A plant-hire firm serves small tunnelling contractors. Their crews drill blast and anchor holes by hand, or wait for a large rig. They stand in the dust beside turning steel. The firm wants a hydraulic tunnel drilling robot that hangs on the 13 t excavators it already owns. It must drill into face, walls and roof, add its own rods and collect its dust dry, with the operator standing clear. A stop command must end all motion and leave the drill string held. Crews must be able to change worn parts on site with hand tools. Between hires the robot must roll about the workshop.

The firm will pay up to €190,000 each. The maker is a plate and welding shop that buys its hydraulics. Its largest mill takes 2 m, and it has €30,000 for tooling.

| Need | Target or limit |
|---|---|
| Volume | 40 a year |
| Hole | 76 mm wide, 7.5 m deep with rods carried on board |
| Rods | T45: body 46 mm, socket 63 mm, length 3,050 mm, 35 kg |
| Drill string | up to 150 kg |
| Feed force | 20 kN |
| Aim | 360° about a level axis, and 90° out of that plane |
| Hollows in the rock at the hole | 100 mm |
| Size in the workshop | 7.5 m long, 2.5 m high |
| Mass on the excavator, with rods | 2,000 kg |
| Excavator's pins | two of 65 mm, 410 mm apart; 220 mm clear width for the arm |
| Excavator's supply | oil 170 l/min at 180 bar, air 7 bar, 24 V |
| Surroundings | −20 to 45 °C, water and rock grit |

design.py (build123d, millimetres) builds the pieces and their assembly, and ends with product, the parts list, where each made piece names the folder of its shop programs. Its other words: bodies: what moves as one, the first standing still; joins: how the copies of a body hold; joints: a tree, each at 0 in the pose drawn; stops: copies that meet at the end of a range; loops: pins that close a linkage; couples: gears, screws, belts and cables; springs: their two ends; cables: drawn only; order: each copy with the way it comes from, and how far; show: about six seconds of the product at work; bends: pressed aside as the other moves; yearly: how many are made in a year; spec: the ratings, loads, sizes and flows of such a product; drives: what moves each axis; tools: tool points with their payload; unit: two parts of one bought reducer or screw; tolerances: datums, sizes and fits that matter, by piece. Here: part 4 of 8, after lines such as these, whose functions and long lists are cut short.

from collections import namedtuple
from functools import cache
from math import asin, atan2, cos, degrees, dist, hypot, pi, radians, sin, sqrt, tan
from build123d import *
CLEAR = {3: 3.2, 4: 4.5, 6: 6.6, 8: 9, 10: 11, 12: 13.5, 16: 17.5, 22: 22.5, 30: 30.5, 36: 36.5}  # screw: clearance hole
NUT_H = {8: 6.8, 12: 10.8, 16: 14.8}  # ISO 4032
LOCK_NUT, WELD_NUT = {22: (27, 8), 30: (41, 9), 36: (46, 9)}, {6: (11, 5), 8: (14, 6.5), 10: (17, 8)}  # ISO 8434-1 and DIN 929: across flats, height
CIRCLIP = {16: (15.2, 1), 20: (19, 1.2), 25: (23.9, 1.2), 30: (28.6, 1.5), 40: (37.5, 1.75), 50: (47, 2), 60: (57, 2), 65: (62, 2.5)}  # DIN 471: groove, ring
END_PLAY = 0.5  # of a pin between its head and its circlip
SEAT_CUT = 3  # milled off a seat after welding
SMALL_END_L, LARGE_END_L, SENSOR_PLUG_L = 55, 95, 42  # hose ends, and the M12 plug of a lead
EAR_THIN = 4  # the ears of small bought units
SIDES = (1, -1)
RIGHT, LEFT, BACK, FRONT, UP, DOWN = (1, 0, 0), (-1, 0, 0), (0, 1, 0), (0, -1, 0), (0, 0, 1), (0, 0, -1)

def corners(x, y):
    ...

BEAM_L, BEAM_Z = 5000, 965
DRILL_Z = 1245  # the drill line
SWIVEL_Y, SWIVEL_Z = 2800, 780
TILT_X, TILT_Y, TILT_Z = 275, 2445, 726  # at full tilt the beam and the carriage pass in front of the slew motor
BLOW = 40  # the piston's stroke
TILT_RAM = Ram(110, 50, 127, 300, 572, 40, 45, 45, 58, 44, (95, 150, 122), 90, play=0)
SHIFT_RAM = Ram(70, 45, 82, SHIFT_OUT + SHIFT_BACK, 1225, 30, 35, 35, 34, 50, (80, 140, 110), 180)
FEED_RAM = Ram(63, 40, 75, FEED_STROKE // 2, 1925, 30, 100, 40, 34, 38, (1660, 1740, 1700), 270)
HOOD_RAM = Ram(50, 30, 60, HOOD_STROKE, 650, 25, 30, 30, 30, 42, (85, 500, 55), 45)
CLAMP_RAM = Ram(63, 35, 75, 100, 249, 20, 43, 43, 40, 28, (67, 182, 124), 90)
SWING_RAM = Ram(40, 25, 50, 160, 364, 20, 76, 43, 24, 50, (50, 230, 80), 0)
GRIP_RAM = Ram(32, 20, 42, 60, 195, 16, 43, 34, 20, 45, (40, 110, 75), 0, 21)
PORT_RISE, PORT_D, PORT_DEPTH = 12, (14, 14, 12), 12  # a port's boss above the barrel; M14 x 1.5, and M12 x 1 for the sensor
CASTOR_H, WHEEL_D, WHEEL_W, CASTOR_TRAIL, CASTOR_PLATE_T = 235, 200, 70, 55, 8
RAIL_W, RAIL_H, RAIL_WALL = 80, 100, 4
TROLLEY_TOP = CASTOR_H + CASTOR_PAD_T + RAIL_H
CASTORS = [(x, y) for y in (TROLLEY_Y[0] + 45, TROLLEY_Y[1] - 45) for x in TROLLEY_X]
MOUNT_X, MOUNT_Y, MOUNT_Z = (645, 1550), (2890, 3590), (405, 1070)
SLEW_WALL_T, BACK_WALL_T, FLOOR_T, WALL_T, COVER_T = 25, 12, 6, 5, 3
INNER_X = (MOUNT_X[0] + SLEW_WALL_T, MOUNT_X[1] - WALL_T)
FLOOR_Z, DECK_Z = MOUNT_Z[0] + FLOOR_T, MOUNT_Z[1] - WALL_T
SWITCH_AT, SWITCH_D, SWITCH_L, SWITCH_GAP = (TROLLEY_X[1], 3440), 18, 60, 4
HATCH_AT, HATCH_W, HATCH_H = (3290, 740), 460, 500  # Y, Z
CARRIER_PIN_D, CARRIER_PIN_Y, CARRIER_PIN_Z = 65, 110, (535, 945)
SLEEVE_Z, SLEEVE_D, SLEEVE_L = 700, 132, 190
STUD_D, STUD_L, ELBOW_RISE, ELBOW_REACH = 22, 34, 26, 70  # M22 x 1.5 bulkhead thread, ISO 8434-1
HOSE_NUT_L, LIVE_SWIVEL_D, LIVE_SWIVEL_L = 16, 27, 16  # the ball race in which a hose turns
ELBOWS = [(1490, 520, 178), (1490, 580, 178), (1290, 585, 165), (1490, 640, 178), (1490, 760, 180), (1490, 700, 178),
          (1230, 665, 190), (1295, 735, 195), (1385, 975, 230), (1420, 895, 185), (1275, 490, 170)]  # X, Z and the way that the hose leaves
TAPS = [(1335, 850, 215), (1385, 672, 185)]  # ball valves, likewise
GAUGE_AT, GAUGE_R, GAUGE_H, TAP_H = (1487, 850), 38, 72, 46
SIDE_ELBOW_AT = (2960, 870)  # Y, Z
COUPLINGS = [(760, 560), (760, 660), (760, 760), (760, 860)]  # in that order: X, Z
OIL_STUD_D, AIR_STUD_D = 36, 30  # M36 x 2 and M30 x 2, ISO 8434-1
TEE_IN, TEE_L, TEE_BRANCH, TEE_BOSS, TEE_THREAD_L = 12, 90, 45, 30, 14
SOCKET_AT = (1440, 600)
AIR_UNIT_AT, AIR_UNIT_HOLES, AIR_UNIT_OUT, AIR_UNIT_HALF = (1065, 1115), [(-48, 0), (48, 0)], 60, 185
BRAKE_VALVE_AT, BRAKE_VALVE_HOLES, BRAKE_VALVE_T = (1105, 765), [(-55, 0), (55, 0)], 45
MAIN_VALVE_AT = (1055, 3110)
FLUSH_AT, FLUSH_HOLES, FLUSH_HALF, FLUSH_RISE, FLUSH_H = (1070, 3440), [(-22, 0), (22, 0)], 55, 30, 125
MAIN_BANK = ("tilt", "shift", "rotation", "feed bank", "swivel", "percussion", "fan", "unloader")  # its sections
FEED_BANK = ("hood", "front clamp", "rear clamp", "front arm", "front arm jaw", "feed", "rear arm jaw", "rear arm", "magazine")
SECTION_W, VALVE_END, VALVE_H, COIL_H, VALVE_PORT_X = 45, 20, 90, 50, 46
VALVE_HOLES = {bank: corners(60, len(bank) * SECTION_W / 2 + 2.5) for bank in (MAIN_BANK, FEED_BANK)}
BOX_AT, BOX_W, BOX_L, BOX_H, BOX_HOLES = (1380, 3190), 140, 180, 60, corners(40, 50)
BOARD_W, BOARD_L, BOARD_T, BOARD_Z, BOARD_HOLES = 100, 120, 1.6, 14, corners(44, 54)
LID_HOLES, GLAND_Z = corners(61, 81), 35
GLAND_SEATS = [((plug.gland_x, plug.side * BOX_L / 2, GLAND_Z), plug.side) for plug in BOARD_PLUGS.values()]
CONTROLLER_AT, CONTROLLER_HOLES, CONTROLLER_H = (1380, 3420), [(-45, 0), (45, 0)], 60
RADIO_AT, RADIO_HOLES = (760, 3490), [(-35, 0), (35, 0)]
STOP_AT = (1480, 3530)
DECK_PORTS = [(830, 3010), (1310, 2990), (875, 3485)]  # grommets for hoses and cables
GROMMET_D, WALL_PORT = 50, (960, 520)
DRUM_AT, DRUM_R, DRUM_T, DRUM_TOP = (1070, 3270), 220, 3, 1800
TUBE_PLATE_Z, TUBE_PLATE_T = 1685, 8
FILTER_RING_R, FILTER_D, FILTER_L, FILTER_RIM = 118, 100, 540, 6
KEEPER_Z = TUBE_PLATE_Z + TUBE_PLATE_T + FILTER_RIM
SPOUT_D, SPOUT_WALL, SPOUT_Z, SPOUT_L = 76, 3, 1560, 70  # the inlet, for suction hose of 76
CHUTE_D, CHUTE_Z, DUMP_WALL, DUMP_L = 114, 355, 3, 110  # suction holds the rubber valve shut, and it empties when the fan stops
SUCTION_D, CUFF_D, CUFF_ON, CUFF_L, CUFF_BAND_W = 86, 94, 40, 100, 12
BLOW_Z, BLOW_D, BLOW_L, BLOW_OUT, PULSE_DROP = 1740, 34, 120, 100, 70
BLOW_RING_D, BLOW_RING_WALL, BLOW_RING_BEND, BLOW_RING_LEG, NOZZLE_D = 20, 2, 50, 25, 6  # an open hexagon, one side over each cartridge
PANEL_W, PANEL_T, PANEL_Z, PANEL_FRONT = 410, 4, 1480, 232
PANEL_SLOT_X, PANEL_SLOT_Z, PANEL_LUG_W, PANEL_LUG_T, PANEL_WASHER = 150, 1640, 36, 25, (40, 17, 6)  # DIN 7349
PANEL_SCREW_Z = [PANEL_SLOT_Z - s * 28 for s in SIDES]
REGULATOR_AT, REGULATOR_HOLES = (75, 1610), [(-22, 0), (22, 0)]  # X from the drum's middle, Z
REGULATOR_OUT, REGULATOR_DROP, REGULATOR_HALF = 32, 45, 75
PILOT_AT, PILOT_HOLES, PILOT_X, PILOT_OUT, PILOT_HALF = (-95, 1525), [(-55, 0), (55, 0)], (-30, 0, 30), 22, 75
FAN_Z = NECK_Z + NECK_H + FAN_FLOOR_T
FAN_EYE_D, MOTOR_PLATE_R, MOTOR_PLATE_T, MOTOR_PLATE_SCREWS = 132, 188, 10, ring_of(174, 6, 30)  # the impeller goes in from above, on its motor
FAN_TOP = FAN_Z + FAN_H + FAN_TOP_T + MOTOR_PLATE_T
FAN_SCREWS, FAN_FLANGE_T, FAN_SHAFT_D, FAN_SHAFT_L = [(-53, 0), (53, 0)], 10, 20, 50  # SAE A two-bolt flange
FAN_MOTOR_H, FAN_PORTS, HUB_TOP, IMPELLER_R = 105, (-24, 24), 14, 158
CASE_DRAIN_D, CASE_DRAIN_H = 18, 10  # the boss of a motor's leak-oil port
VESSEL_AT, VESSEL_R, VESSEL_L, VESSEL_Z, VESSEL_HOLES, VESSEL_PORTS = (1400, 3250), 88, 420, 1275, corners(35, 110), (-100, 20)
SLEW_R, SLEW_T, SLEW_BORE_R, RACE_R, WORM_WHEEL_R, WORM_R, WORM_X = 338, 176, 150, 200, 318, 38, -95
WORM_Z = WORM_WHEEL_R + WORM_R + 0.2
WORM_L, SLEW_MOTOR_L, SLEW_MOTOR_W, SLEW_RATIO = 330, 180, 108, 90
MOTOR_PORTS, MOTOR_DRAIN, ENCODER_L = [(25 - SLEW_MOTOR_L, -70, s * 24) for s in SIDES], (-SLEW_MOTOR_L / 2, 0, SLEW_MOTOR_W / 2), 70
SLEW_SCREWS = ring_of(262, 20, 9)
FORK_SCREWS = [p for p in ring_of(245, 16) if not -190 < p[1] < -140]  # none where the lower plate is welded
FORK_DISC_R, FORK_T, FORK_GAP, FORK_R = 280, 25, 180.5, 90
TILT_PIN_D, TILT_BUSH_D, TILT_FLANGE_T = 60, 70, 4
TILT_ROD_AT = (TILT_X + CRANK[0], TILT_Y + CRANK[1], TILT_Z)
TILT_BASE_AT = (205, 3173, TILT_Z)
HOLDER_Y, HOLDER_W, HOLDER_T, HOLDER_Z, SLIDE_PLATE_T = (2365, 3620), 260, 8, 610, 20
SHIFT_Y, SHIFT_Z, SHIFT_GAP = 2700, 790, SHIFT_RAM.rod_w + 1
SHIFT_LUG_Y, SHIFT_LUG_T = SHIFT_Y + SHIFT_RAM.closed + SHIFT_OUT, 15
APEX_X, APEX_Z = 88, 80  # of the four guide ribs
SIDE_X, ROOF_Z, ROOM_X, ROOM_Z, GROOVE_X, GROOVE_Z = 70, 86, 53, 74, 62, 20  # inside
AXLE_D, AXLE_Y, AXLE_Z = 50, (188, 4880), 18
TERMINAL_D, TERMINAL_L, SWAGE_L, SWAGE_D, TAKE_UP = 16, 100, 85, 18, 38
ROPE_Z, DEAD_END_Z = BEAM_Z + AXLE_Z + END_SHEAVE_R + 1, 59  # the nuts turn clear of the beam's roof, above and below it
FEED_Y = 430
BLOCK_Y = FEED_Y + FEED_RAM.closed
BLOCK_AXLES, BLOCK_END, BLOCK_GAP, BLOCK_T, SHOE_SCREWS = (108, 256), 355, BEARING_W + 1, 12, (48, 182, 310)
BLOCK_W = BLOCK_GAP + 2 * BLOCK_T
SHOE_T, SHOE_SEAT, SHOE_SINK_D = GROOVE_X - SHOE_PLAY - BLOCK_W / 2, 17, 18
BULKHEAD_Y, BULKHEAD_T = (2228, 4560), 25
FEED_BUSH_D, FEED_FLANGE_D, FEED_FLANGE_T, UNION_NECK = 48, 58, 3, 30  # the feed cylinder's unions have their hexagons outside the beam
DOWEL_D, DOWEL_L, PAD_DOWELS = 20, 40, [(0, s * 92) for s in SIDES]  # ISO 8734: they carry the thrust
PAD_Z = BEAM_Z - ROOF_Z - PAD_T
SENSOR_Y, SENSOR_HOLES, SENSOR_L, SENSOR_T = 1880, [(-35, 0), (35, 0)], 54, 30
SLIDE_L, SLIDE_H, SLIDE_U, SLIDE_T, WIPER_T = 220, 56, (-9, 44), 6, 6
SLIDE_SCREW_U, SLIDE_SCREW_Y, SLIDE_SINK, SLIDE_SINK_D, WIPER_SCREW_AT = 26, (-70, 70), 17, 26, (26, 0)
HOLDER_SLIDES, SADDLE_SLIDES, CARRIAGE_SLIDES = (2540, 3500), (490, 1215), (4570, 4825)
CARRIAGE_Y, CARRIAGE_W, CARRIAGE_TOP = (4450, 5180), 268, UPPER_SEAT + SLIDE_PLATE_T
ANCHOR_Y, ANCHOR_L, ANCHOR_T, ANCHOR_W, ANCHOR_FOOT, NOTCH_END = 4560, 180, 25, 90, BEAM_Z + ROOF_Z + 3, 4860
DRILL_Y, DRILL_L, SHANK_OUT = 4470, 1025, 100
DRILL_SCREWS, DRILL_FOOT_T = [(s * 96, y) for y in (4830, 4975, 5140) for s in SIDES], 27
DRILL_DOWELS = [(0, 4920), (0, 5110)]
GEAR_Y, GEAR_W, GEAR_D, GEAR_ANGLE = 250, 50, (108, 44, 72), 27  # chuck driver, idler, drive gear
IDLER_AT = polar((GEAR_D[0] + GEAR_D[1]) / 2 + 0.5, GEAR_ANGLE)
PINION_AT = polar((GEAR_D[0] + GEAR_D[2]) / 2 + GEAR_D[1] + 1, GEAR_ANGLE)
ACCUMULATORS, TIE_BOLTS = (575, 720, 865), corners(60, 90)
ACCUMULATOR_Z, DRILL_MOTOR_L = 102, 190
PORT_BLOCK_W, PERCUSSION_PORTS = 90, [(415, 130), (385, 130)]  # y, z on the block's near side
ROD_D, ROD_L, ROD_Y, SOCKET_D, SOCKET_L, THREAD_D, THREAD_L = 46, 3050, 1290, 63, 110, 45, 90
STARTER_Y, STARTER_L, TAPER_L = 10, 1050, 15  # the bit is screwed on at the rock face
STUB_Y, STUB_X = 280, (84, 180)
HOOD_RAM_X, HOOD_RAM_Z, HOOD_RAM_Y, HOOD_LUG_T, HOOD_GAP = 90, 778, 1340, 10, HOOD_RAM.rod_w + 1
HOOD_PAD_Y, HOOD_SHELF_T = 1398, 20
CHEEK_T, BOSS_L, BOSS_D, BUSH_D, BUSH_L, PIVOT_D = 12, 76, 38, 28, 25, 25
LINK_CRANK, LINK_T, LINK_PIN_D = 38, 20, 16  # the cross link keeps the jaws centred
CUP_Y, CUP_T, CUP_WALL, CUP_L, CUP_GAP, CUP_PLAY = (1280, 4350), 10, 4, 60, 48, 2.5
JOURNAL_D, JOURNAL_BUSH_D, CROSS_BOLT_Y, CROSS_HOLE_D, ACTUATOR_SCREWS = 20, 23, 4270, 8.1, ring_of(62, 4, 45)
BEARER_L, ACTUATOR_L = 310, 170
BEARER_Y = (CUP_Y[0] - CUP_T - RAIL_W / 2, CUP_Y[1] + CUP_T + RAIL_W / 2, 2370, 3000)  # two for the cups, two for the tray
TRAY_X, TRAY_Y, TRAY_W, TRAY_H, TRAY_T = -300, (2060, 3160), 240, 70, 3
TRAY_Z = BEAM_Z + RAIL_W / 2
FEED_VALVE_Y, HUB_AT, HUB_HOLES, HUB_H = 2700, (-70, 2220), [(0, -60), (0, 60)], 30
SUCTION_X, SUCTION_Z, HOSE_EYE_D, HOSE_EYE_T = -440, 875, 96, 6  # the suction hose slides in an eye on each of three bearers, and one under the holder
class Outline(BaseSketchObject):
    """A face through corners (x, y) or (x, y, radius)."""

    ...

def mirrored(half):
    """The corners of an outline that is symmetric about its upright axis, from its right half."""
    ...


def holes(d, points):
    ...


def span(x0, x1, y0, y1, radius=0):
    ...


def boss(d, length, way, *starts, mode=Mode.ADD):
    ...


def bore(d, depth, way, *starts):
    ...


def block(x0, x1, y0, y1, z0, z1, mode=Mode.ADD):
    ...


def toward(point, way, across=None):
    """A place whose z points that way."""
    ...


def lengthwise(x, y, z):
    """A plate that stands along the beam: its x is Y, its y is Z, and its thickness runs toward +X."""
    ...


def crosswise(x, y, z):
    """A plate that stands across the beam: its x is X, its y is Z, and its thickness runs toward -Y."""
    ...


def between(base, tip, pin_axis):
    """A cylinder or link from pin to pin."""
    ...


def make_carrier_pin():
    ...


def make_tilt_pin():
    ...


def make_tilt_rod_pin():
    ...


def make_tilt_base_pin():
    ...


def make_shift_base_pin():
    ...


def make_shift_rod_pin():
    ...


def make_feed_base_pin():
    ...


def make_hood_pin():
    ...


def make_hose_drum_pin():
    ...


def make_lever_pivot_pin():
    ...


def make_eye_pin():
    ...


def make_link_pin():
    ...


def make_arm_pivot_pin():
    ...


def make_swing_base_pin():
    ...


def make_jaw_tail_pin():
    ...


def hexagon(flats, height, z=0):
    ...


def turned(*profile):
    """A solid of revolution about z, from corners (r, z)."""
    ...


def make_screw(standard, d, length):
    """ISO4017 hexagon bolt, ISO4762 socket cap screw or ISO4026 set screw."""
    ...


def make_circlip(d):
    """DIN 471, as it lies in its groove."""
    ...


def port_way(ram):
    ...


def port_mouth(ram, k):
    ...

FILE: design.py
@cache
def make_barrel(ram):
    floor, face, web = ram.neck + ram.bore / 4, ram.closed - ram.reach - 4, min(ram.base_w, 0.6 * ram.tube)
    with BuildPart() as part:
        boss(2 * ram.pin, ram.base_w, UP, (0, 0, -ram.base_w / 2))
        block(0, ram.neck + 2, -0.7 * ram.pin, 0.7 * ram.pin, -web / 2, web / 2)
        bore(ram.pin + ram.play, ram.base_w, UP, (0, 0, -ram.base_w / 2))
        with Locations(Rot(0, 90, 0)):
            add(turned((0, ram.neck), (ram.tube / 2 - 3, ram.neck), (ram.tube / 2, ram.neck + 3), (ram.tube / 2, face - 2), (ram.tube / 2 - 2, face), (0, face)))
        for k, _ in enumerate(ram.ports):
            boss(PORT_D[k] + 8, PORT_RISE + 6, tuple(-Vector(port_way(ram))), port_mouth(ram, k))
            bore(PORT_D[k], PORT_DEPTH, tuple(-Vector(port_way(ram))), port_mouth(ram, k))
        bore(ram.bore, ram.stroke + 0.4 * ram.bore + 0.2, RIGHT, (floor - 0.1, 0, 0))
        bore(ram.rod + 0.1, face - floor, RIGHT, (floor, 0, 0))
    return part.part


@cache
def make_piston_rod(ram):
    """Its origin is its pin."""
    foot, eye = ram.neck + ram.bore / 4 - ram.closed, ram.pin - (2 if ram.slot else 0)
    with BuildPart() as part:
        boss(ram.bore - 0.1, 0.4 * ram.bore, RIGHT, (foot, 0, 0))
        boss(ram.rod, -foot - ram.reach + 1, RIGHT, (foot, 0, 0))
        with BuildSketch(Plane.XY.offset(-ram.rod_w / 2)):
            Circle(eye)
            span(-ram.reach, 0, -0.75 * ram.pin, 0.75 * ram.pin)
            holes(ram.pin + ram.play, [(0, 0)])
        extrude(amount=ram.rod_w)
        if ram.slot:
            block(5 - ram.reach, eye, -eye, eye, -ram.slot / 2, ram.slot / 2, Mode.SUBTRACT)
    return part.part


def hose_end(d, flats, length, neck=0):
    """A screw-in union with the hose's swivel nut and ferrule."""
    with BuildPart() as part:
        add(turned((0, -10), (d / 2, -10), (d / 2, neck + 1.2 * flats), (flats / 2 - 1, neck + 1.2 * flats), (flats / 2 - 1, neck + length, 2), (0, neck + length)))
        add(hexagon(flats, 0.3 * flats, neck))
        add(hexagon(flats, 0.6 * flats, neck + 0.45 * flats))
        if neck:
            boss(flats - 1, neck, UP, (0, 0, 0))
    return part.part


@cache
def make_long_hose_end():
    return hose_end(PORT_D[0], 19, SMALL_END_L, UNION_NECK)


@cache
def make_small_hose_end():
    return hose_end(PORT_D[0], 19, SMALL_END_L)


@cache
def make_large_hose_end():
    return hose_end(STUD_D, 27, LARGE_END_L)


@cache
def make_sensor_plug():
    r = PORT_D[2] / 2
    return turned((0, -9), (r, -9), (r, 0), (7.5, 0), (7.5, 28), (4, SENSOR_PLUG_L), (0, SENSOR_PLUG_L))


# ================================================================ slew drive: x is Y, y is up, and z = 0 seats on the mount
SLEW_BASE_T, SLEW_RIM_T, BALLS_Z, TUNNEL_R = 34, 150, -92, 52


def make_slew_housing():
    with BuildPart() as part:
        add(turned((SLEW_BORE_R, 0), (SLEW_R, 0), (SLEW_R, -SLEW_BASE_T), (SLEW_R - 8, -SLEW_BASE_T - 4), (SLEW_R - 8, -SLEW_RIM_T, 8), (FORK_DISC_R + 6, -SLEW_RIM_T),
                   (FORK_DISC_R + 6, 10 - SLEW_RIM_T), (WORM_WHEEL_R + 2, 10 - SLEW_RIM_T), (WORM_WHEEL_R + 2, -SLEW_BASE_T), (RACE_R, -SLEW_BASE_T),
                   (RACE_R, BALLS_Z + 14), (RACE_R + 14, BALLS_Z), (RACE_R, BALLS_Z - 14), (RACE_R, -SLEW_RIM_T), (SLEW_BORE_R, -SLEW_RIM_T)))
        boss(2 * TUNNEL_R, WORM_L, RIGHT, (-WORM_L / 2, WORM_Z, WORM_X))
        with BuildSketch(Plane.XY.offset(WORM_X)):
            span(20 - WORM_L / 2, WORM_L / 2 - 20, 230, WORM_Z)
            holes(2 * WORM_WHEEL_R + 8, [(0, 0)])
        extrude(amount=TUNNEL_R - 12, both=True)
        add(turned((WORM_WHEEL_R - 40, -SLEW_BASE_T), (WORM_WHEEL_R + 2, -SLEW_BASE_T), (WORM_WHEEL_R + 2, 10 - SLEW_RIM_T), (WORM_WHEEL_R - 40, 10 - SLEW_RIM_T)),
            mode=Mode.SUBTRACT)
        bore(2 * WORM_R + 2, WORM_L - 160, RIGHT, (80 - WORM_L / 2, WORM_Z, WORM_X))
        bore(45.1, WORM_L, RIGHT, (-WORM_L / 2, WORM_Z, WORM_X))
        bore(16, 30, DOWN, *[(x, y, 0) for x, y in SLEW_SCREWS])
    return part.part


def make_slew_ring():
    r, top = RACE_R + 0.1, -SLEW_BASE_T - 1
    with BuildPart() as part:
        add(turned((r, top), (FORK_DISC_R - 20, top), (FORK_DISC_R, WORM_X + 25), (WORM_WHEEL_R, WORM_X + 25), (WORM_WHEEL_R, WORM_X - 25), (FORK_DISC_R + 5, WORM_X - 30),
                   (FORK_DISC_R + 5, -SLEW_T), (r, -SLEW_T), (r, BALLS_Z - 14.1), (r + 14.1, BALLS_Z), (r, BALLS_Z + 14.1)))
        bore(16, 30, UP, *[(x, y, -SLEW_T) for x, y in FORK_SCREWS])
    return part.part


def make_slew_worm():
    end, shoulder = WORM_L / 2 - 1, WORM_L / 2 - 80.1
    return turned((0, -end), (22.5, -end), (22.5, -shoulder), (WORM_R, -shoulder), (WORM_R, shoulder), (22.5, shoulder), (22.5, end), (0, end))


def make_slew_motor():
    """Its origin lies on the worm's axis, at the housing's end."""
    with BuildPart() as part:
        boss(2 * TUNNEL_R + 16, 16, LEFT, (0, 0, 0))
        boss(90, 60, LEFT, (0, 0, 0))
        with BuildSketch(Plane.YZ.offset(-60)):
            RectangleRounded(SLEW_MOTOR_W, SLEW_MOTOR_W, 18)
        extrude(amount=60 - SLEW_MOTOR_L)
        block(-SLEW_MOTOR_L, 70 - SLEW_MOTOR_L, MOTOR_PORTS[0][1], 0, -44, 44)
        boss(16, 8, LEFT, *[(-SLEW_MOTOR_L, y, z) for y, z in corners(36, 36)])
        boss(CASE_DRAIN_D, CASE_DRAIN_H, UP, MOTOR_DRAIN)
        bore(STUD_D, 14, BACK, *MOTOR_PORTS)
    return part.part


def make_slew_encoder():
    return turned((0, 0), (TUNNEL_R, 0), (TUNNEL_R, 12), (29, 12), (29, ENCODER_L, 4), (0, ENCODER_L))


# ================================================================ rock drill: its origin is its nose, on the drill line
DRILL_FOOT, CASE_Y, BACK_HEAD_Y = CARRIAGE_TOP - DRILL_Z, (215, 335), 940
SHANK_END, PISTON_Y, PISTON_L = 340, 381, 400


def make_drill_body():
    with BuildPart() as part:
        with Locations(Rot(-90, 0, 0)):
            add(turned((0, 0), (55, 0), (65, 10), (65, 90), (85, 110), (85, CASE_Y[0]), (78, CASE_Y[0]), (78, BACK_HEAD_Y), (0, BACK_HEAD_Y)))
        with BuildSketch(Plane.XZ.offset(-CASE_Y[0])):
            RectangleRounded(200, 240, 40)
            with Locations(PINION_AT):
                Circle(60)
        extrude(amount=CASE_Y[0] - CASE_Y[1])
        with BuildSketch(Plane.XZ.offset(-BACK_HEAD_Y)):
            RectangleRounded(200, 240, 40)
        extrude(amount=BACK_HEAD_Y + 20 - DRILL_L)
        block(-45, 45, 270, 700, DRILL_FOOT, 0)
        block(-115, 115, 320, 700, DRILL_FOOT, DRILL_FOOT + DRILL_FOOT_T)
        block(-PORT_BLOCK_W / 2, PORT_BLOCK_W / 2, CASE_Y[1], 445, 0, 150)
        block(-PORT_BLOCK_W / 2, PORT_BLOCK_W / 2, CASE_Y[1], BACK_HEAD_Y, 0, ACCUMULATOR_Z)
        bore(THREAD_D + 0.1, PISTON_Y, BACK, (0, 0, 0))
        bore(70.1, 200, BACK, (0, PISTON_Y + 100 - BLOW - 0.1, 0))
        bore(THREAD_D + 0.1, PISTON_L + 10, BACK, (0, PISTON_Y, 0))
        for (x, z), d in zip(((0, 0), IDLER_AT, PINION_AT), GEAR_D):
            bore(d + 2, GEAR_W + 0.2, BACK, (x, GEAR_Y - 0.1, z))
        for x, z in (IDLER_AT, PINION_AT):
            bore(25.1, GEAR_W + 42, BACK, (x, GEAR_Y - 21, z))
        bore(22, DRILL_L, BACK, *[(x, CASE_Y[0], z) for x, z in TIE_BOLTS])
        bore(CLEAR[16], DRILL_FOOT_T, UP, *[(x, y - DRILL_Y, DRILL_FOOT) for x, y in DRILL_SCREWS])
        bore(DOWEL_D + 0.04, DOWEL_L - SLIDE_PLATE_T + 2, UP, *[(x, y - DRILL_Y, DRILL_FOOT) for x, y in DRILL_DOWELS])
    return part.part


def make_drill_shank():
    """Its origin is the drill's nose; a T45 thread at the front, splines in the chuck gear."""
    r = THREAD_D / 2
    return turned((7, -SHANK_OUT), (r - 3, -SHANK_OUT), (r, 3 - SHANK_OUT), (r, GEAR_Y), (GEAR_D[0] / 2, GEAR_Y), (GEAR_D[0] / 2, GEAR_Y + GEAR_W), (r, GEAR_Y + GEAR_W),
                  (r, SHANK_END), (0, SHANK_END), (0, 60), (7, 60))


def gear_blank(d):
    return turned((0, -20), (12.5, -20), (12.5, 0), (d / 2, 0), (d / 2, GEAR_W), (12.5, GEAR_W), (12.5, GEAR_W + 20), (0, GEAR_W + 20))


def make_drill_idler():
    return gear_blank(GEAR_D[1])


def make_drill_drive_gear():
    return gear_blank(GEAR_D[2])


def make_drill_piston():
    r = THREAD_D / 2
    return turned((0, 0), (r, 0), (r, 100), (35, 100), (35, 259.8), (r, 259.8), (r, PISTON_L), (0, PISTON_L))


def make_drill_motor():
    return turned((0, 0), (50, 0), (50, 16), (42, 16), (42, 70), (48, 70), (48, DRILL_MOTOR_L, 6), (0, DRILL_MOTOR_L))


@cache
def make_accumulator():
    with BuildPart() as part:
        add(turned((0, 0), (56, 0), (70, 14), (70, 70, 8), (45, 95, 20), (12, 95), (12, 115), (0, 115)))
        with PolarLocations(58, 8), Locations((0, 0, 72)):
            Cylinder(7, 20)
    return part.part


@cache
def make_tie_bolt():
    length = DRILL_L - 20 - CASE_Y[0]
    with BuildPart() as part:
        boss(22, length, UP, (0, 0, 0))
        add(hexagon(32, 16, -16))
        add(hexagon(32, 20, length))
    return part.part


def drill_rod(length):
    """Its origin is the tip of its male thread. The next tip bottoms in its socket and passes on the blow."""
    r, t, s = ROD_D / 2, THREAD_D / 2, SOCKET_D / 2
    return turned((8.5, 0), (t - 3, 0), (t, 3), (t, THREAD_L), (r, THREAD_L + 5), (r, length - SOCKET_L - TAPER_L), (s, length - SOCKET_L), (s, length - 2), (s - 2, length),
                  (t + 0.3, length), (t + 0.3, length - THREAD_L), (8.5, length - THREAD_L))


@cache
def make_drill_rod():
    return drill_rod(ROD_L)


def make_starter_rod():
    return drill_rod(STARTER_L)


# ================================================================ magazine actuator: z = 0 seats on the rear cup
def make_index_actuator():
    with BuildPart() as part:
        add(turned((15, -CUP_T), (25, -CUP_T), (25, 0), (75, 0), (75, 12), (50, 12), (50, ACTUATOR_L, 6), (0, ACTUATOR_L), (0, 40.1), (22.1, 40.1), (22.1, 19.9), (15, 19.9)))
        bore(CLEAR[8], 12, UP, *[(x, y, 0) for x, y in ACTUATOR_SCREWS])
    return part.part


def make_index_shaft():
    tip = CROSS_BOLT_Y - 17 - CUP_Y[1] - CUP_T
    with BuildPart() as part:
        add(turned((0, tip), (13.9, tip), (14.9, tip + 1), (14.9, 20), (22, 20), (22, 40), (0, 40)))
        bore(CROSS_HOLE_D, 40, RIGHT, (-20, 0, tip + 17))
    return part.part


# ================================================================ valves, fittings and air units: z = 0 seats on the wall
def tapped_feet(d, depth, points):
    bore(d, depth, UP, *[(x, y, 0) for x, y in points])


def sections(bank):
    """Where each section lies along its bank."""
    return {name: SECTION_W * (k - (len(bank) - 1) / 2) for k, name in enumerate(bank)}


def bank_half(bank):
    return len(bank) * SECTION_W / 2 + VALVE_END


def make_valve_bank(bank):
    with BuildPart() as part:
        block(-75, 75, -bank_half(bank), bank_half(bank), 0, 22)
        for y in sections(bank).values():
            block(-60, 60, y - 21, y + 21, 22, VALVE_H)
            boss(24, PORT_RISE, UP, *[(s * VALVE_PORT_X, y, VALVE_H) for s in SIDES])
            boss(14, COIL_H, UP, (0, y, VALVE_H))
            boss(22, 6, UP, (0, y, VALVE_H + COIL_H))
        block(-50, 50, -bank_half(bank), bank_half(bank), 22, VALVE_H - 10)
        tapped_feet(10, 20, VALVE_HOLES[bank])
    return part.part


def make_valve_coils(bank):
    seats = [(0, y, 0) for y in sections(bank).values()]
    with BuildPart() as part:
        block(-30, 30, VALVE_END - bank_half(bank), bank_half(bank) - VALVE_END, 0, 8)
        with Locations(*seats):
            add(turned((0, 0), (18, 0), (18, COIL_H, 5), (0, COIL_H)))
        bore(14, COIL_H, UP, *seats)
    return part.part


def make_brake_valve():
    with BuildPart() as part:
        with BuildSketch():
            RectangleRounded(150, 70, 3)
        extrude(amount=BRAKE_VALVE_T)
        for s in SIDES:
            with Locations(toward((s * 75, 0, BRAKE_VALVE_T / 2), (s, 0, 0))):
                add(hexagon(27, 30))
        boss(24, 22, FRONT, *[(x, -35, BRAKE_VALVE_T / 2) for x in (-30, 30)])
        boss(24, 22, BACK, *[(x, 35, BRAKE_VALVE_T / 2) for x in (-30, 30)])
        tapped_feet(8, 16, BRAKE_VALVE_HOLES)
    return part.part


def bowl(d, length):
    return turned((0, 0), (d / 2 + 4, 0), (d / 2 + 4, 16), (d / 2, 18), (d / 2, length, 12), (6, length), (6, length + 14), (0, length + 14))


def make_air_unit():
    with BuildPart() as part:
        block(-70, 70, -22, 22, 0, 20)
        for x in (-98, 0, 98):
            with BuildSketch(Plane.XZ.offset(-42)), Locations((x, AIR_UNIT_OUT)):
                RectangleRounded(88, 84, 12)
            extrude(amount=84)
        boss(56, 2 * AIR_UNIT_HALF - 40, RIGHT, (20 - AIR_UNIT_HALF, 0, AIR_UNIT_OUT))
        boss(30, 2 * AIR_UNIT_HALF, RIGHT, (-AIR_UNIT_HALF, 0, AIR_UNIT_OUT))
        boss(44, 18, UP, (0, 0, AIR_UNIT_OUT + 42))
        boss(24, 16, BACK, (98, 42, AIR_UNIT_OUT))
        boss(16, 20, FRONT, (0, -42, AIR_UNIT_OUT))
        boss(24, 6, FRONT, (0, -62, AIR_UNIT_OUT))
        for x in (-98, 98):
            with Locations(toward((x, -42, AIR_UNIT_OUT), FRONT)):
                add(bowl(60, 115))
        tapped_feet(8, 16, AIR_UNIT_HOLES)
    return part.part


def make_air_unit_knob():
    return turned((8, 0), (36, 0), (30, 45), (24, 48), (24, 92, 5), (0, 92), (0, 26), (12, 26), (12, 20), (8, 20))


def make_regulator():
    with BuildPart() as part:
        block(-30, 30, -30, 10, 0, EAR_THIN)
        with BuildSketch(Plane.XZ.offset(15)), Locations((0, REGULATOR_OUT)):
            RectangleRounded(64, 2 * REGULATOR_OUT, 10)
        extrude(amount=60)
        boss(24, 2 * REGULATOR_HALF, RIGHT, (-REGULATOR_HALF, -REGULATOR_DROP, REGULATOR_OUT))
        with Locations(toward((0, -75, REGULATOR_OUT), FRONT)):
            add(bowl(46, 90))
        bore(CLEAR[6], EAR_THIN, UP, *[(x, y, 0) for x, y in REGULATOR_HOLES])
    return part.part


def make_pilot_valves():
    with BuildPart() as part:
        block(-65, 65, -12, 12, 0, EAR_THIN)
        block(-45, 45, -30, 30, 0, 2 * PILOT_OUT)
        boss(20, 2 * PILOT_HALF, BACK, *[(x, -PILOT_HALF, PILOT_OUT) for x in PILOT_X])
        bore(CLEAR[6], EAR_THIN, UP, *[(x, y, 0) for x, y in PILOT_HOLES])
    return part.part


def make_pulse_valve():
    with BuildPart() as part:
        add(turned((0, -16), (STUD_D / 2, -16), (STUD_D / 2, 0), (20, 0), (20, 20), (30, 24), (30, 48), (44, 48), (44, 62), (18, 70), (18, 105, 4), (0, 105)))
        boss(30, PULSE_DROP, FRONT, (0, 0, 34))
    return part.part


def make_air_vessel():
    """It lies along y on two feet."""
    rise = VESSEL_Z - MOUNT_Z[1]
    with BuildPart() as part:
        with Locations(crosswise(0, 0, rise)):
            add(turned((0, -VESSEL_L / 2), (VESSEL_R, -VESSEL_L / 2, 70), (VESSEL_R, VESSEL_L / 2, 70), (0, VESSEL_L / 2)))
        for y in {y for _, y in VESSEL_HOLES}:
            block(-50, 50, y - 18, y + 18, 0, 16)
            block(-50, 50, y - 4, y + 4, 16, rise - 60)
        boss(26, VESSEL_R + 20, UP, *[(0, y, rise) for y in VESSEL_PORTS])
        tapped_feet(8, 16, VESSEL_HOLES)
    return part.part


@cache
def make_filter_cartridge():
    r = FILTER_D / 2
    return turned((r - 14, FILTER_RIM), (r + 8, FILTER_RIM), (r + 8, 0), (r, 0), (r, -FILTER_L, 4), (0, -FILTER_L), (0, 5 - FILTER_L), (r - 14, 5 - FILTER_L))


def make_fan_motor():
    """A piston motor with an SAE A flange. Its case drains at the top, and so stays full."""
    with BuildPart() as part:
        boss(82.5, 6, DOWN, (0, 0, 0))
        with BuildSketch():
            Outline((-78, 0, 12), (0, -54, 44), (78, 0, 12), (0, 54, 44))
            holes(CLEAR[10], FAN_SCREWS)
        extrude(amount=FAN_FLANGE_T)
        with BuildSketch():
            SlotOverall(104, 80, rotation=90)
        extrude(amount=FAN_MOTOR_H)
        fillet(part.edges().group_by(Axis.Z)[-1], 14)
        boss(24, 24, UP, *[(0, y, FAN_MOTOR_H - 10) for y in FAN_PORTS])
        boss(CASE_DRAIN_D, CASE_DRAIN_H, UP, (0, 0, FAN_MOTOR_H))
        bore(FAN_SHAFT_D + 0.1, 60, UP, (0, 0, -6))
        bore(36.2, 30.2, UP, (0, 0, 19.9))
    return part.part


def make_fan_shaft():
    r = FAN_SHAFT_D / 2
    with BuildPart() as part:
        add(turned((0, -FAN_SHAFT_L), (r - 2, -FAN_SHAFT_L), (r - 2, -HUB_TOP), (r, -HUB_TOP), (r, 20), (18, 20), (18, 50), (0, 50)))
        block(6, r, -r, r, -FAN_SHAFT_L, -HUB_TOP, Mode.SUBTRACT)
        bore(8, 22, UP, (0, 0, -FAN_SHAFT_L))
    return part.part


def make_impeller():
    """Its origin is the motor's seat; the hub has the shaft's flat, and the shroud's eye runs 2 above the fan's floor."""
    floor, lip, eye = -FAN_SHAFT_L - 5, FAN_Z + 2 - FAN_TOP, FAN_EYE_D / 2 + 2
    with BuildPart() as part:
        add(turned((0, floor), (24, floor), (24, -HUB_TOP - 3), (IMPELLER_R, -HUB_TOP - 3), (IMPELLER_R, -HUB_TOP), (0, -HUB_TOP)))
        with BuildSketch(Plane.XY.offset(-HUB_TOP)), PolarLocations(113, 10):
            Rectangle(92, 2, rotation=25)
        extrude(amount=HUB_TOP + lip + 7)
        add(turned((eye, lip), (eye + 2, lip), (eye + 2, lip + 6), (IMPELLER_R, lip + 6), (IMPELLER_R, lip + 8), (eye, lip + 8)))
        with BuildSketch(Plane.XY.offset(-HUB_TOP)):
            Circle(FAN_SHAFT_D / 2 - 1.97)
            Outline((6.03, -10), (10, -10), (10, 10), (6.03, 10), mode=Mode.SUBTRACT)
        extrude(amount=HUB_TOP - FAN_SHAFT_L - 0.5, mode=Mode.SUBTRACT)
        bore(CLEAR[8], 6, UP, (0, 0, floor))
    return part.part


def make_dump_valve():
    """A rubber duckbill; the pipe's end is z = 0."""
    with BuildPart() as part:
        for r, lips, mode in ((CHUTE_D / 2 + DUMP_WALL, 2 * DUMP_WALL + 0.5, Mode.ADD), (CHUTE_D / 2 - 0.3, 0.5, Mode.SUBTRACT)):
            with BuildPart(mode=mode):
                with BuildSketch(Plane.XZ):
                    Outline(*mirrored([(r + 1, CUFF_ON), (r + 1, 0), (lips / 2, 10 - DUMP_L), (lips / 2, -DUMP_L)]))
                extrude(amount=CHUTE_D, both=True)
                boss(2 * r, CUFF_ON + DUMP_L, DOWN, (0, 0, CUFF_ON), mode=Mode.INTERSECT)
    return part.part


def bulkhead_stud(d=STUD_D):
    with BuildPart() as part:
        add(turned((d / 2 - 5, -STUD_L), (d / 2 - 1, -STUD_L), (d / 2, 1 - STUD_L), (d / 2, 0), (d / 2 - 5, 0)))
        add(hexagon(LOCK_NUT[d][0], 10))
    return part.part


def hose_side(start):
    """The nut, live swivel and ferrule of the hose that leaves a fitting along +x: the hose turns freely under pressure."""
    with Locations(toward((start, 0, ELBOW_RISE), RIGHT)):
        add(hexagon(24, HOSE_NUT_L))
    boss(LIVE_SWIVEL_D, LIVE_SWIVEL_L, RIGHT, (start + HOSE_NUT_L, 0, ELBOW_RISE))
    boss(21, ELBOW_REACH, RIGHT, (0, 0, ELBOW_RISE))


@cache
def make_bulkhead_elbow():
    with BuildPart() as part:
        add(bulkhead_stud())
        add(turned((0, 5), (12, 5), (12, ELBOW_RISE + 13, 8), (0, ELBOW_RISE + 13)))
        hose_side(20)
    return part.part


@cache
def make_ball_valve():
    with BuildPart() as part:
        add(bulkhead_stud())
        block(-20, 20, -17, 17, 9, TAP_H)
        block(-4.5, 4.5, -4.5, 4.5, TAP_H, TAP_H + 14)
        boss(15, 3, UP, (0, 0, TAP_H + 14))
        hose_side(24)
    return part.part


@cache
def make_valve_lever():
    with BuildPart() as part:
        with BuildSketch():
            Outline((-36, -9, 8), (36, -9, 8), (36, 9, 8), (-36, 9, 8))
            Circle(15)
            Rectangle(9, 9, mode=Mode.SUBTRACT)
        extrude(amount=14)
    return part.part


def make_gauge_case():
    with BuildPart() as part:
        add(bulkhead_stud())
        add(turned((0, 5), (9, 5), (9, 44), (GAUGE_R, 44, 4), (GAUGE_R, GAUGE_H + 3), (GAUGE_R - 7, GAUGE_H + 3), (GAUGE_R - 7, GAUGE_H - 1), (2, GAUGE_H - 1),
                   (2, GAUGE_H), (4, GAUGE_H), (4, GAUGE_H + 2), (0, GAUGE_H + 2)))
        block(-6, 24, -0.8, 0.8, GAUGE_H + 0.5, GAUGE_H + 1.5)
    return part.part


def make_gauge_dial():
    return turned((2, -1), (GAUGE_R - 7, -1), (GAUGE_R - 7, 0), (2, 0))


def make_pressure_coupling():
    """Flat-face nipple, ISO 16028 size 25."""
    with BuildPart() as part:
        add(bulkhead_stud(OIL_STUD_D))
        add(turned((0, 5), (21, 5), (21, 16), (27, 20), (27, 55), (22, 60), (18, 60), (18, 68), (16, 71), (18, 74), (18, 90, 1), (0, 90)))
    return part.part


def oil_socket(stud_d, outer, nose, length):
    """Flat-face socket to ISO 16028, for a nipple whose nose has that diameter."""
    with BuildPart() as part:
        add(bulkhead_stud(stud_d))
        add(turned((0, 5), (stud_d / 2 + 2, 5), (stud_d / 2 + 2, 20), (outer / 2, 24), (outer / 2, length, 2), (nose / 2, length), (nose / 2, length - 2), (0, length - 2)))
    return part.part


def make_return_coupling():
    return oil_socket(OIL_STUD_D, 65, 36, 105)


def make_drain_coupling():
    return oil_socket(STUD_D, 32, 20, 68)


def make_air_coupling():
    """Claw coupling, DIN 3489: 42 between the claws."""
    with BuildPart() as part:
        add(bulkhead_stud(AIR_STUD_D))
        add(turned((10, 5), (17, 5), (17, 24), (25, 28), (25, 36), (10, 36)))
        for s in SIDES:
            with BuildSketch(Plane.XZ):
                Outline(*[(s * x, z) for x, z in ((20, 28), (31, 28), (31, 52), (21, 52), (21, 45), (26, 45), (26, 36), (20, 36))])
            extrude(amount=9, both=True)
    return part.part


def swivel_tee(d):
    """Its swivel nut is screwed onto a stud that ends at z = 0."""
    with BuildPart() as part:
        add(hexagon({STUD_D: 27, AIR_STUD_D: 36}[d], 24, -TEE_IN))
        boss(d - 3, TEE_L, UP, (0, 0, 0))
        boss(d - 5, TEE_BRANCH, RIGHT, (0, 0, TEE_L / 2))
        bore(d, TEE_IN + 1, UP, (0, 0, -TEE_IN))
    return part.part


def make_drain_tee():
    return swivel_tee(STUD_D)


def make_air_tee():
    with BuildPart() as part:
        add(swivel_tee(AIR_STUD_D))
        boss(32, TEE_BOSS, BACK, (0, 0, TEE_L / 2))
        bore(STUD_D, TEE_THREAD_L + 2, FRONT, (0, TEE_BOSS, TEE_L / 2))
    return part.part


def make_air_safety_valve():
    with BuildPart() as part:
        add(turned((0, -TEE_THREAD_L), (STUD_D / 2, -TEE_THREAD_L), (STUD_D / 2, 5), (13, 5), (13, 62), (8, 66), (8, 78, 2), (0, 78)))
        add(hexagon(27, 12))
        bore(10, 30, RIGHT, (-15, 0, 24))
    return part.part


def make_flushing_valve():
    with BuildPart() as part:
        with BuildSketch():
            RectangleRounded(76, 66, 8)
        extrude(amount=2 * FLUSH_RISE + 8)
        with Locations(lengthwise(-FLUSH_HALF, 0, FLUSH_RISE)):
            add(hexagon(41, 2 * FLUSH_HALF))
        boss(40, FLUSH_H, UP, (0, 0, 0))
        tapped_feet(6, 10, FLUSH_HOLES)
    return part.part


# ================================================================ electrics
def make_supply_socket():
    with BuildPart() as part:
        add(bulkhead_stud())
        add(turned((0, 5), (14, 5), (14, 28), (11, 28), (11, 14), (0, 14)))
    return part.part


def make_electric_box():
    with BuildPart() as part:
        with BuildSketch():
            RectangleRounded(BOX_W, BOX_L, 8)
        extrude(amount=BOX_H)
        with BuildSketch(Plane.XY.offset(3)):
            RectangleRounded(BOX_W - 8, BOX_L - 12, 4)
            with Locations(*LID_HOLES):
                Circle(8, mode=Mode.SUBTRACT)
        extrude(amount=BOX_H, mode=Mode.SUBTRACT)
        boss(8, BOARD_Z, UP, *[(x, y, 0) for x, y in BOARD_HOLES])
        boss(12, BOARD_Z - 3, UP, *[(x, y, 0) for x, y in BOX_HOLES])
        bore(3, 8, DOWN, *[(x, y, BOARD_Z) for x, y in BOARD_HOLES])
        bore(4, 12, DOWN, *[(x, y, BOX_H) for x, y in LID_HOLES])
        for seat, s in GLAND_SEATS:
            bore(16, 6, (0, -s, 0), seat)
        tapped_feet(6, 9, BOX_HOLES)
    return part.part


def make_box_lid():
    with BuildPart() as part:
        with BuildSketch():
            RectangleRounded(BOX_W, BOX_L, 8)
            holes(CLEAR[4], LID_HOLES)
        extrude(amount=EAR_THIN)
    return part.part


def make_controller():
    with BuildPart() as part:
        with BuildSketch():
            RectangleRounded(150, 100, 8)
        extrude(amount=CONTROLLER_H - 22)
        for x in range(-60, 61, 15):
            block(x - 2, x + 2, -46, -10, CONTROLLER_H - 22, CONTROLLER_H - 12)
        block(-60, 60, 0, 36, CONTROLLER_H - 22, CONTROLLER_H)
        tapped_feet(6, 12, CONTROLLER_HOLES)
    return part.part


def make_radio_receiver():
    with BuildPart() as part:
        with BuildSketch():
            RectangleRounded(100, 110, 10)
        extrude(amount=55)
        fillet(part.edges().group_by(Axis.Z)[-1], 6)
        boss(10, 130, UP, (-25, 30, 55))
        tapped_feet(6, 12, RADIO_HOLES)
    return part.part


HUB_SOCKETS = [(x, y) for y in range(-70, 71, 28) for x in (-13, 13)]


def make_sensor_hub():
    with BuildPart() as part:
        with BuildSketch():
            RectangleRounded(56, 178, 6)
        extrude(amount=HUB_H - 8)
        boss(14, HUB_H, UP, *[(x, y, 0) for x, y in HUB_SOCKETS])
        tapped_feet(6, 12, HUB_HOLES)
    return part.part


def make_inclinometer():
    with BuildPart() as part:
        with BuildSketch():
            RectangleRounded(88, 50, 5)
            holes(CLEAR[6], SENSOR_HOLES)
        extrude(amount=EAR_THIN)
        with BuildSketch():
            RectangleRounded(SENSOR_L, 50, 5)
        extrude(amount=SENSOR_T)
    return part.part


def make_trolley_switch():
    """Its lock nut seats on z = 0, and its face is flush with the floor's underside."""
    with BuildPart() as part:
        boss(SWITCH_D, SWITCH_L + FLOOR_T, UP, (0, 0, -FLOOR_T))
        add(hexagon(24, 4))
    return part.part


def make_stop_button_body():
    return turned((0, -13), (11, -13), (11, 0), (14.75, 0), (14.75, 11, 1.2), (9.2, 11), (9.2, 5), (0, 5))


def make_stop_button_head():
    return turned((0, 10.2), (9, 10.2), (9, 20), (20, 20, 1.5), (20, 39, 9.5), (0, 39))


def make_stop_button_nut():
    return turned((11, -WALL_T), (14.5, -WALL_T), (14.5, -WALL_T - 6), (11, -WALL_T - 6))


def make_stop_button_contacts():
    with BuildPart() as part:
        block(-14.75, 14.75, -14.75, 14.75, -19, -13)
        for x in (-5, 5):
            block(x - 4.85, x + 4.85, -19, 19, -47, -19)
    return part.part


# ================================================================ screws and pins by their job
# The drill shakes them all: each goes in with medium thread lock.
HEX, SOCKET, GRUB = "ISO4017", "ISO4762", "ISO4026"

SCREWS = {
    "Castor bolt": (HEX, 10, 20), "Stool bolt": (HEX, 16, 50), "Hatch bolt": (HEX, 8, 16), "Wall unit bolt": (HEX, 8, 16), "Valve bank bolt": (HEX, 10, 20),
    "Floor bolt": (HEX, 6, 12), "Hub bolt": (HEX, 6, 12), "Receiver bolt": (HEX, 6, 16), "Board screw": (SOCKET, 3, 8), "Box lid screw": (SOCKET, 4, 12), "Drum bolt": (HEX, 10, 25),
    "Vessel bolt": (HEX, 8, 16), "Keeper bolt": (HEX, 8, 25), "Drum lid screw": (SOCKET, 8, 16), "Panel screw": (SOCKET, 6, 16), "Fan motor bolt": (HEX, 10, 20),
    "Impeller bolt": (HEX, 8, 20), "Slew housing bolt": (HEX, 16, 45), "Slew ring bolt": (HEX, 16, 50), "Hoop bolt": (HEX, 8, 60), "Nose bolt": (HEX, 16, 70),
    "Tail bolt": (HEX, 16, 40), "Shoe screw": (SOCKET, 8, 30), "Pad bolt": (HEX, 12, 40), "Slide holder screw": (SOCKET, 16, 55),
    "Wiper bolt": (HEX, 8, 20), "Drill bolt": (HEX, 16, 45), "Skirt bolt": (HEX, 10, 25), "Hanger bolt": (HEX, 12, 35),
    "Clamp base bolt": (HEX, 12, 25), "Collar bolt": (HEX, 12, 35), "Seal bolt": (HEX, 8, 25), "Clamp leg bolt": (HEX, 12, 55), "Jaw bolt": (HEX, 12, 30),
    "Jaw set screw": (GRUB, 10, 10), "Lever stop screw": (HEX, 12, 90), "Guard bolt": (HEX, 8, 12), "Foot plate bolt": (HEX, 12, 25), "Fixed jaw bolt": (HEX, 8, 80),
    "Actuator screw": (SOCKET, 8, 20), "Cross bolt": (HEX, 8, 60), "Inclinometer screw": (SOCKET, 6, 12), "Axle keeper bolt": (HEX, 8, 20),
    "Arm stop screw": (HEX, 16, 55), "Motor plate bolt": (HEX, 8, 20), "Roof cover screw": (SOCKET, 6, 8), "Hose clamp bolt": (HEX, 8, 20),
    "Panel bolt": (HEX, 16, 35), "Boss screw": (HEX, 8, 20), "Ledge bolt": (HEX, 12, 30),
    "Track bolt": (HEX, 10, 25), "Rope eye bolt": (HEX, 10, 20), "Runner screw": (SOCKET, 6, 8),
}
NUTS = {"Hoop nut": 8, "Rope nut": TERMINAL_D, "Lever stop nut": 12, "Fixed jaw nut": 8, "Cross nut": 8, "Arm stop nut": 16}
SHIMMED = {"Carrier pin": 37, "Tilt pin": 25, "Tilt rod pin": 11, "Hose drum pin": 7}  # the long pins, and the grams of their shims
PINS = {
    "Carrier pin": (make_carrier_pin, CARRIER_PIN_D), "Tilt pin": (make_tilt_pin, TILT_PIN_D), "Tilt rod pin": (make_tilt_rod_pin, TILT_RAM.pin),
    "Tilt base pin": (make_tilt_base_pin, TILT_RAM.pin), "Shift base pin": (make_shift_base_pin, SHIFT_RAM.pin), "Shift rod pin": (make_shift_rod_pin, SHIFT_RAM.pin),
    "Feed base pin": (make_feed_base_pin, FEED_RAM.pin), "Hood pin": (make_hood_pin, HOOD_RAM.pin),
    "Lever pivot pin": (make_lever_pivot_pin, PIVOT_D), "Eye pin": (make_eye_pin, CLAMP_RAM.pin), "Link pin": (make_link_pin, LINK_PIN_D),
    "Arm pivot pin": (make_arm_pivot_pin, PIVOT_D), "Swing base pin": (make_swing_base_pin, SWING_RAM.pin), "Jaw tail pin": (make_jaw_tail_pin, GRIP_RAM.pin),
    "Hose drum pin": (make_hose_drum_pin, PIVOT_D),
}


def screw(job):
    return make_screw(*SCREWS[job])


def in_groove(job):
    """Where its circlip lies on a pin."""
    make, d = PINS[job]
    return Pos(0, 0, make().bounding_box().min.Z + (2.6 if d < 40 else 5.1))


def under_circlip(job):
    return in_groove(job) * Pos(0, 0, CIRCLIP[PINS[job][1]][1] + END_PLAY / 2)


def circlip(job):
    return make_circlip(PINS[job][1])


# ================================================================ places
FLIP = Rot(180, 0, 0)


def at(place, *point):
    """A point of a place, in the product's frame."""
    return tuple(round(v, 3) for v in (place * Pos(*point)).position)


def way_of(place, way):
    return tuple(round(v, 5) for v in (place * Pos(*way)).position - place.position)


def over(places, points, z=0):
    return [p * Pos(x, y, z) for p in places for x, y in points]


def rib(side, level, y):
    """On a guide rib's apex: x points outward, y to the rib's tip."""
    return toward((side * APEX_X, y, BEAM_Z + level * APEX_Z), (0, -side * level, 0), (side, 0, 0))


def handed(side, x, y, z):
    """Across the beam on either side: x points outward, y up."""
    return toward((side * x, y, z), (0, -side, 0), (side, 0, 0))


Stroke = namedtuple("Stroke", "ram barrel rod out")


def stroke(ram, base, tip, pin_axis):
    barrel = between(base, tip, pin_axis)
    return Stroke(ram, barrel, barrel * Pos(dist(base, tip), 0, 0), dist(base, tip) - ram.closed)


def port(cylinder, k):
    return cylinder.barrel * toward(port_mouth(cylinder.ram, k), port_way(cylinder.ram))


CASTOR_TOPS = [Pos(x, y, CASTOR_H) for x, y in CASTORS]
CASTOR_AXLES = [lengthwise(x, y - CASTOR_TRAIL, WHEEL_D / 2) for x, y in CASTORS]
RAIL_Z, POST_RAIL_Z = TROLLEY_TOP - RAIL_H / 2, TROLLEY_TOP - RAIL_W / 2
HATCH = lengthwise(MOUNT_X[1], *HATCH_AT)
ELBOW_SEATS = [crosswise(x, MOUNT_Y[0], z) * Rot(0, 0, a) for x, z, a in ELBOWS] + [lengthwise(MOUNT_X[1], *SIDE_ELBOW_AT) * Rot(0, 0, 225)]
TAP_SEATS = [crosswise(x, MOUNT_Y[0], z) * Rot(0, 0, a) for x, z, a in TAPS]
GAUGE = crosswise(GAUGE_AT[0], MOUNT_Y[0], GAUGE_AT[1])
BACK_SEATS = [toward((x, MOUNT_Y[1], z), BACK) for x, z in COUPLINGS + [SOCKET_AT]]
AIR_UNIT, BRAKE_VALVE = (crosswise(x, MOUNT_Y[0], z) for x, z in (AIR_UNIT_AT, BRAKE_VALVE_AT))
DRAIN_TEE, AIR_TEE = (p * FLIP * Pos(0, 0, STUD_L) for p in BACK_SEATS[2:4])
SAFETY_VALVE = AIR_TEE * toward((0, TEE_BOSS, TEE_L / 2), BACK)
BANKS = {MAIN_BANK: Pos(*MAIN_VALVE_AT, FLOOR_Z) * Rot(0, 0, 90), FEED_BANK: Pos(TRAY_X, FEED_VALVE_Y, TRAY_Z + TRAY_T)}
HUB = Pos(TRAY_X + HUB_AT[0], HUB_AT[1], TRAY_Z + TRAY_T)
BOX, CONTROLLER = Pos(*BOX_AT, FLOOR_Z), Pos(*CONTROLLER_AT, FLOOR_Z)
GLANDS = [BOX * toward(seat, (0, s, 0)) for seat, s in GLAND_SEATS]
FLUSH, SWITCH = Pos(*FLUSH_AT, FLOOR_Z), Pos(*SWITCH_AT, FLOOR_Z)
RADIO, STOP, VESSEL = (Pos(*p, MOUNT_Z[1]) for p in (RADIO_AT, STOP_AT, VESSEL_AT))
GROMMETS = [Pos(*p, MOUNT_Z[1]) for p in DECK_PORTS] + [crosswise(WALL_PORT[0], MOUNT_Y[0], WALL_PORT[1])]
SLEEVE = lengthwise(INNER_X[0], SWIVEL_Y, SLEEVE_Z)
DRUM = Pos(*DRUM_AT, 0)
SPOUT = DRUM * toward((0, DRUM_R - 11, SPOUT_Z), BACK)
BLOW_END = DRUM * lengthwise(DRUM_R + BLOW_OUT, 0, BLOW_Z)
REGULATOR, PILOT = (DRUM * crosswise(x, -PANEL_FRONT, z) for x, z in (REGULATOR_AT, PILOT_AT))
PANEL_SEATS = over([REGULATOR], REGULATOR_HOLES) + over([PILOT], PILOT_HOLES)
PANEL_SLOTS = [DRUM * crosswise(s * PANEL_SLOT_X, -PANEL_FRONT, z) for z in PANEL_SCREW_Z for s in SIDES]
BLOW_RING = DRUM * Pos(0, 0, KEEPER_Z + TUBE_PLATE_T + BLOW_RING_D / 2)
CUFFS = [toward((-STUB_X[1], STUB_Y, DRILL_Z), LEFT), SPOUT * Pos(0, 0, SPOUT_L)]
HOSE_EYES = [crosswise(SUCTION_X, BEARER_Y[k] - RAIL_W / 2, SUCTION_Z) for k in (0, 2, 3)] + [lengthwise(HOLDER_W / 2, HOLDER_Y[1] - 130, HOLDER_Z - 70)]
FAN = DRUM * Pos(0, 0, FAN_TOP)

SLEW = lengthwise(MOUNT_X[0] + SEAT_CUT, SWIVEL_Y, SWIVEL_Z)
SLEW_SEATS = over([SLEW], SLEW_SCREWS, SLEW_WALL_T - SEAT_CUT)
WORM = SLEW * Pos(0, WORM_Z, WORM_X)
SLEW_MOTOR = WORM * Pos(-WORM_L / 2, 0, 0)
MOTOR_ENDS = [SLEW_MOTOR * toward(p, FRONT) for p in MOTOR_PORTS]
TILT = Pos(TILT_X, TILT_Y, TILT_Z)
TILT_CYLINDER = stroke(TILT_RAM, TILT_BASE_AT, TILT_ROD_AT, UP)
SHIFT_CYLINDER = stroke(SHIFT_RAM, (0, SHIFT_Y, SHIFT_Z), (0, SHIFT_LUG_Y, SHIFT_Z), RIGHT)
FEED_CYLINDER = stroke(FEED_RAM, (0, FEED_Y, BEAM_Z), (0, BLOCK_Y, BEAM_Z), RIGHT)
HOOD_PIN_Y = (HOOD_RAM_Y, HOOD_RAM_Y - HOOD_RAM.closed)
HOOD_CYLINDER = stroke(HOOD_RAM, *[(HOOD_RAM_X, y, HOOD_RAM_Z) for y in HOOD_PIN_Y], RIGHT)
HOOD_LUG_X = (HOOD_RAM_X + HOOD_GAP / 2, HOOD_RAM_X - HOOD_GAP / 2 - HOOD_LUG_T)
SMALL_ENDS = [port(HOOD_CYLINDER, k) for k in (0, 1)]
TILT_PIN_END = make_tilt_pin().bounding_box().min.Z

SLIDES = [rib(s, level, y) for level, middles in ((-1, HOLDER_SLIDES), (-1, SADDLE_SLIDES), (1, CARRIAGE_SLIDES)) for s in SIDES for y in middles]
WIPERS = [p * turn * Pos(0, 0, SLIDE_L / 2) for p in SLIDES for turn in (Pos(), FLIP)]
SHEAVES = [lengthwise(0, y, BEAM_Z + AXLE_Z) for y in AXLE_Y] + [lengthwise(0, BLOCK_Y + y, BEAM_Z) for y in BLOCK_AXLES]
AXLE_KEEPERS = [toward((-SIDE_X, y, BEAM_Z), LEFT, FRONT) for y in AXLE_Y]
SHOES = [toward((s * BLOCK_W / 2, BLOCK_Y, BEAM_Z), (s, 0, 0)) for s in SIDES]
SHOE_SEATS, WIPER_SEATS = over(SHOES, [(y, 0) for y in SHOE_SCREWS], SHOE_SEAT), over(WIPERS, [WIPER_SCREW_AT], WIPER_T)
PADS = [Pos(0, y, PAD_Z) for y in (HOOD_PAD_Y, SHIFT_LUG_Y)]
# Each rope end: the face that its outer nut bears on, and the wall between its two nuts.
ROPE_ENDS = [(toward((0, y + s * BULKHEAD_T / 2, BEAM_Z + DEAD_END_Z), (0, s, 0)), BULKHEAD_T) for y, s in zip(BULKHEAD_Y, SIDES)]
ROPE_ENDS += [(toward((0, ANCHOR_Y - s * ANCHOR_L / 2, ROPE_Z), (0, -s, 0)), ANCHOR_T) for s in SIDES]
TERMINALS = [p * Pos(0, 0, NUT_H[TERMINAL_D] + TAKE_UP) for p, _ in ROPE_ENDS]
DRILL = Pos(0, DRILL_Y, DRILL_Z)
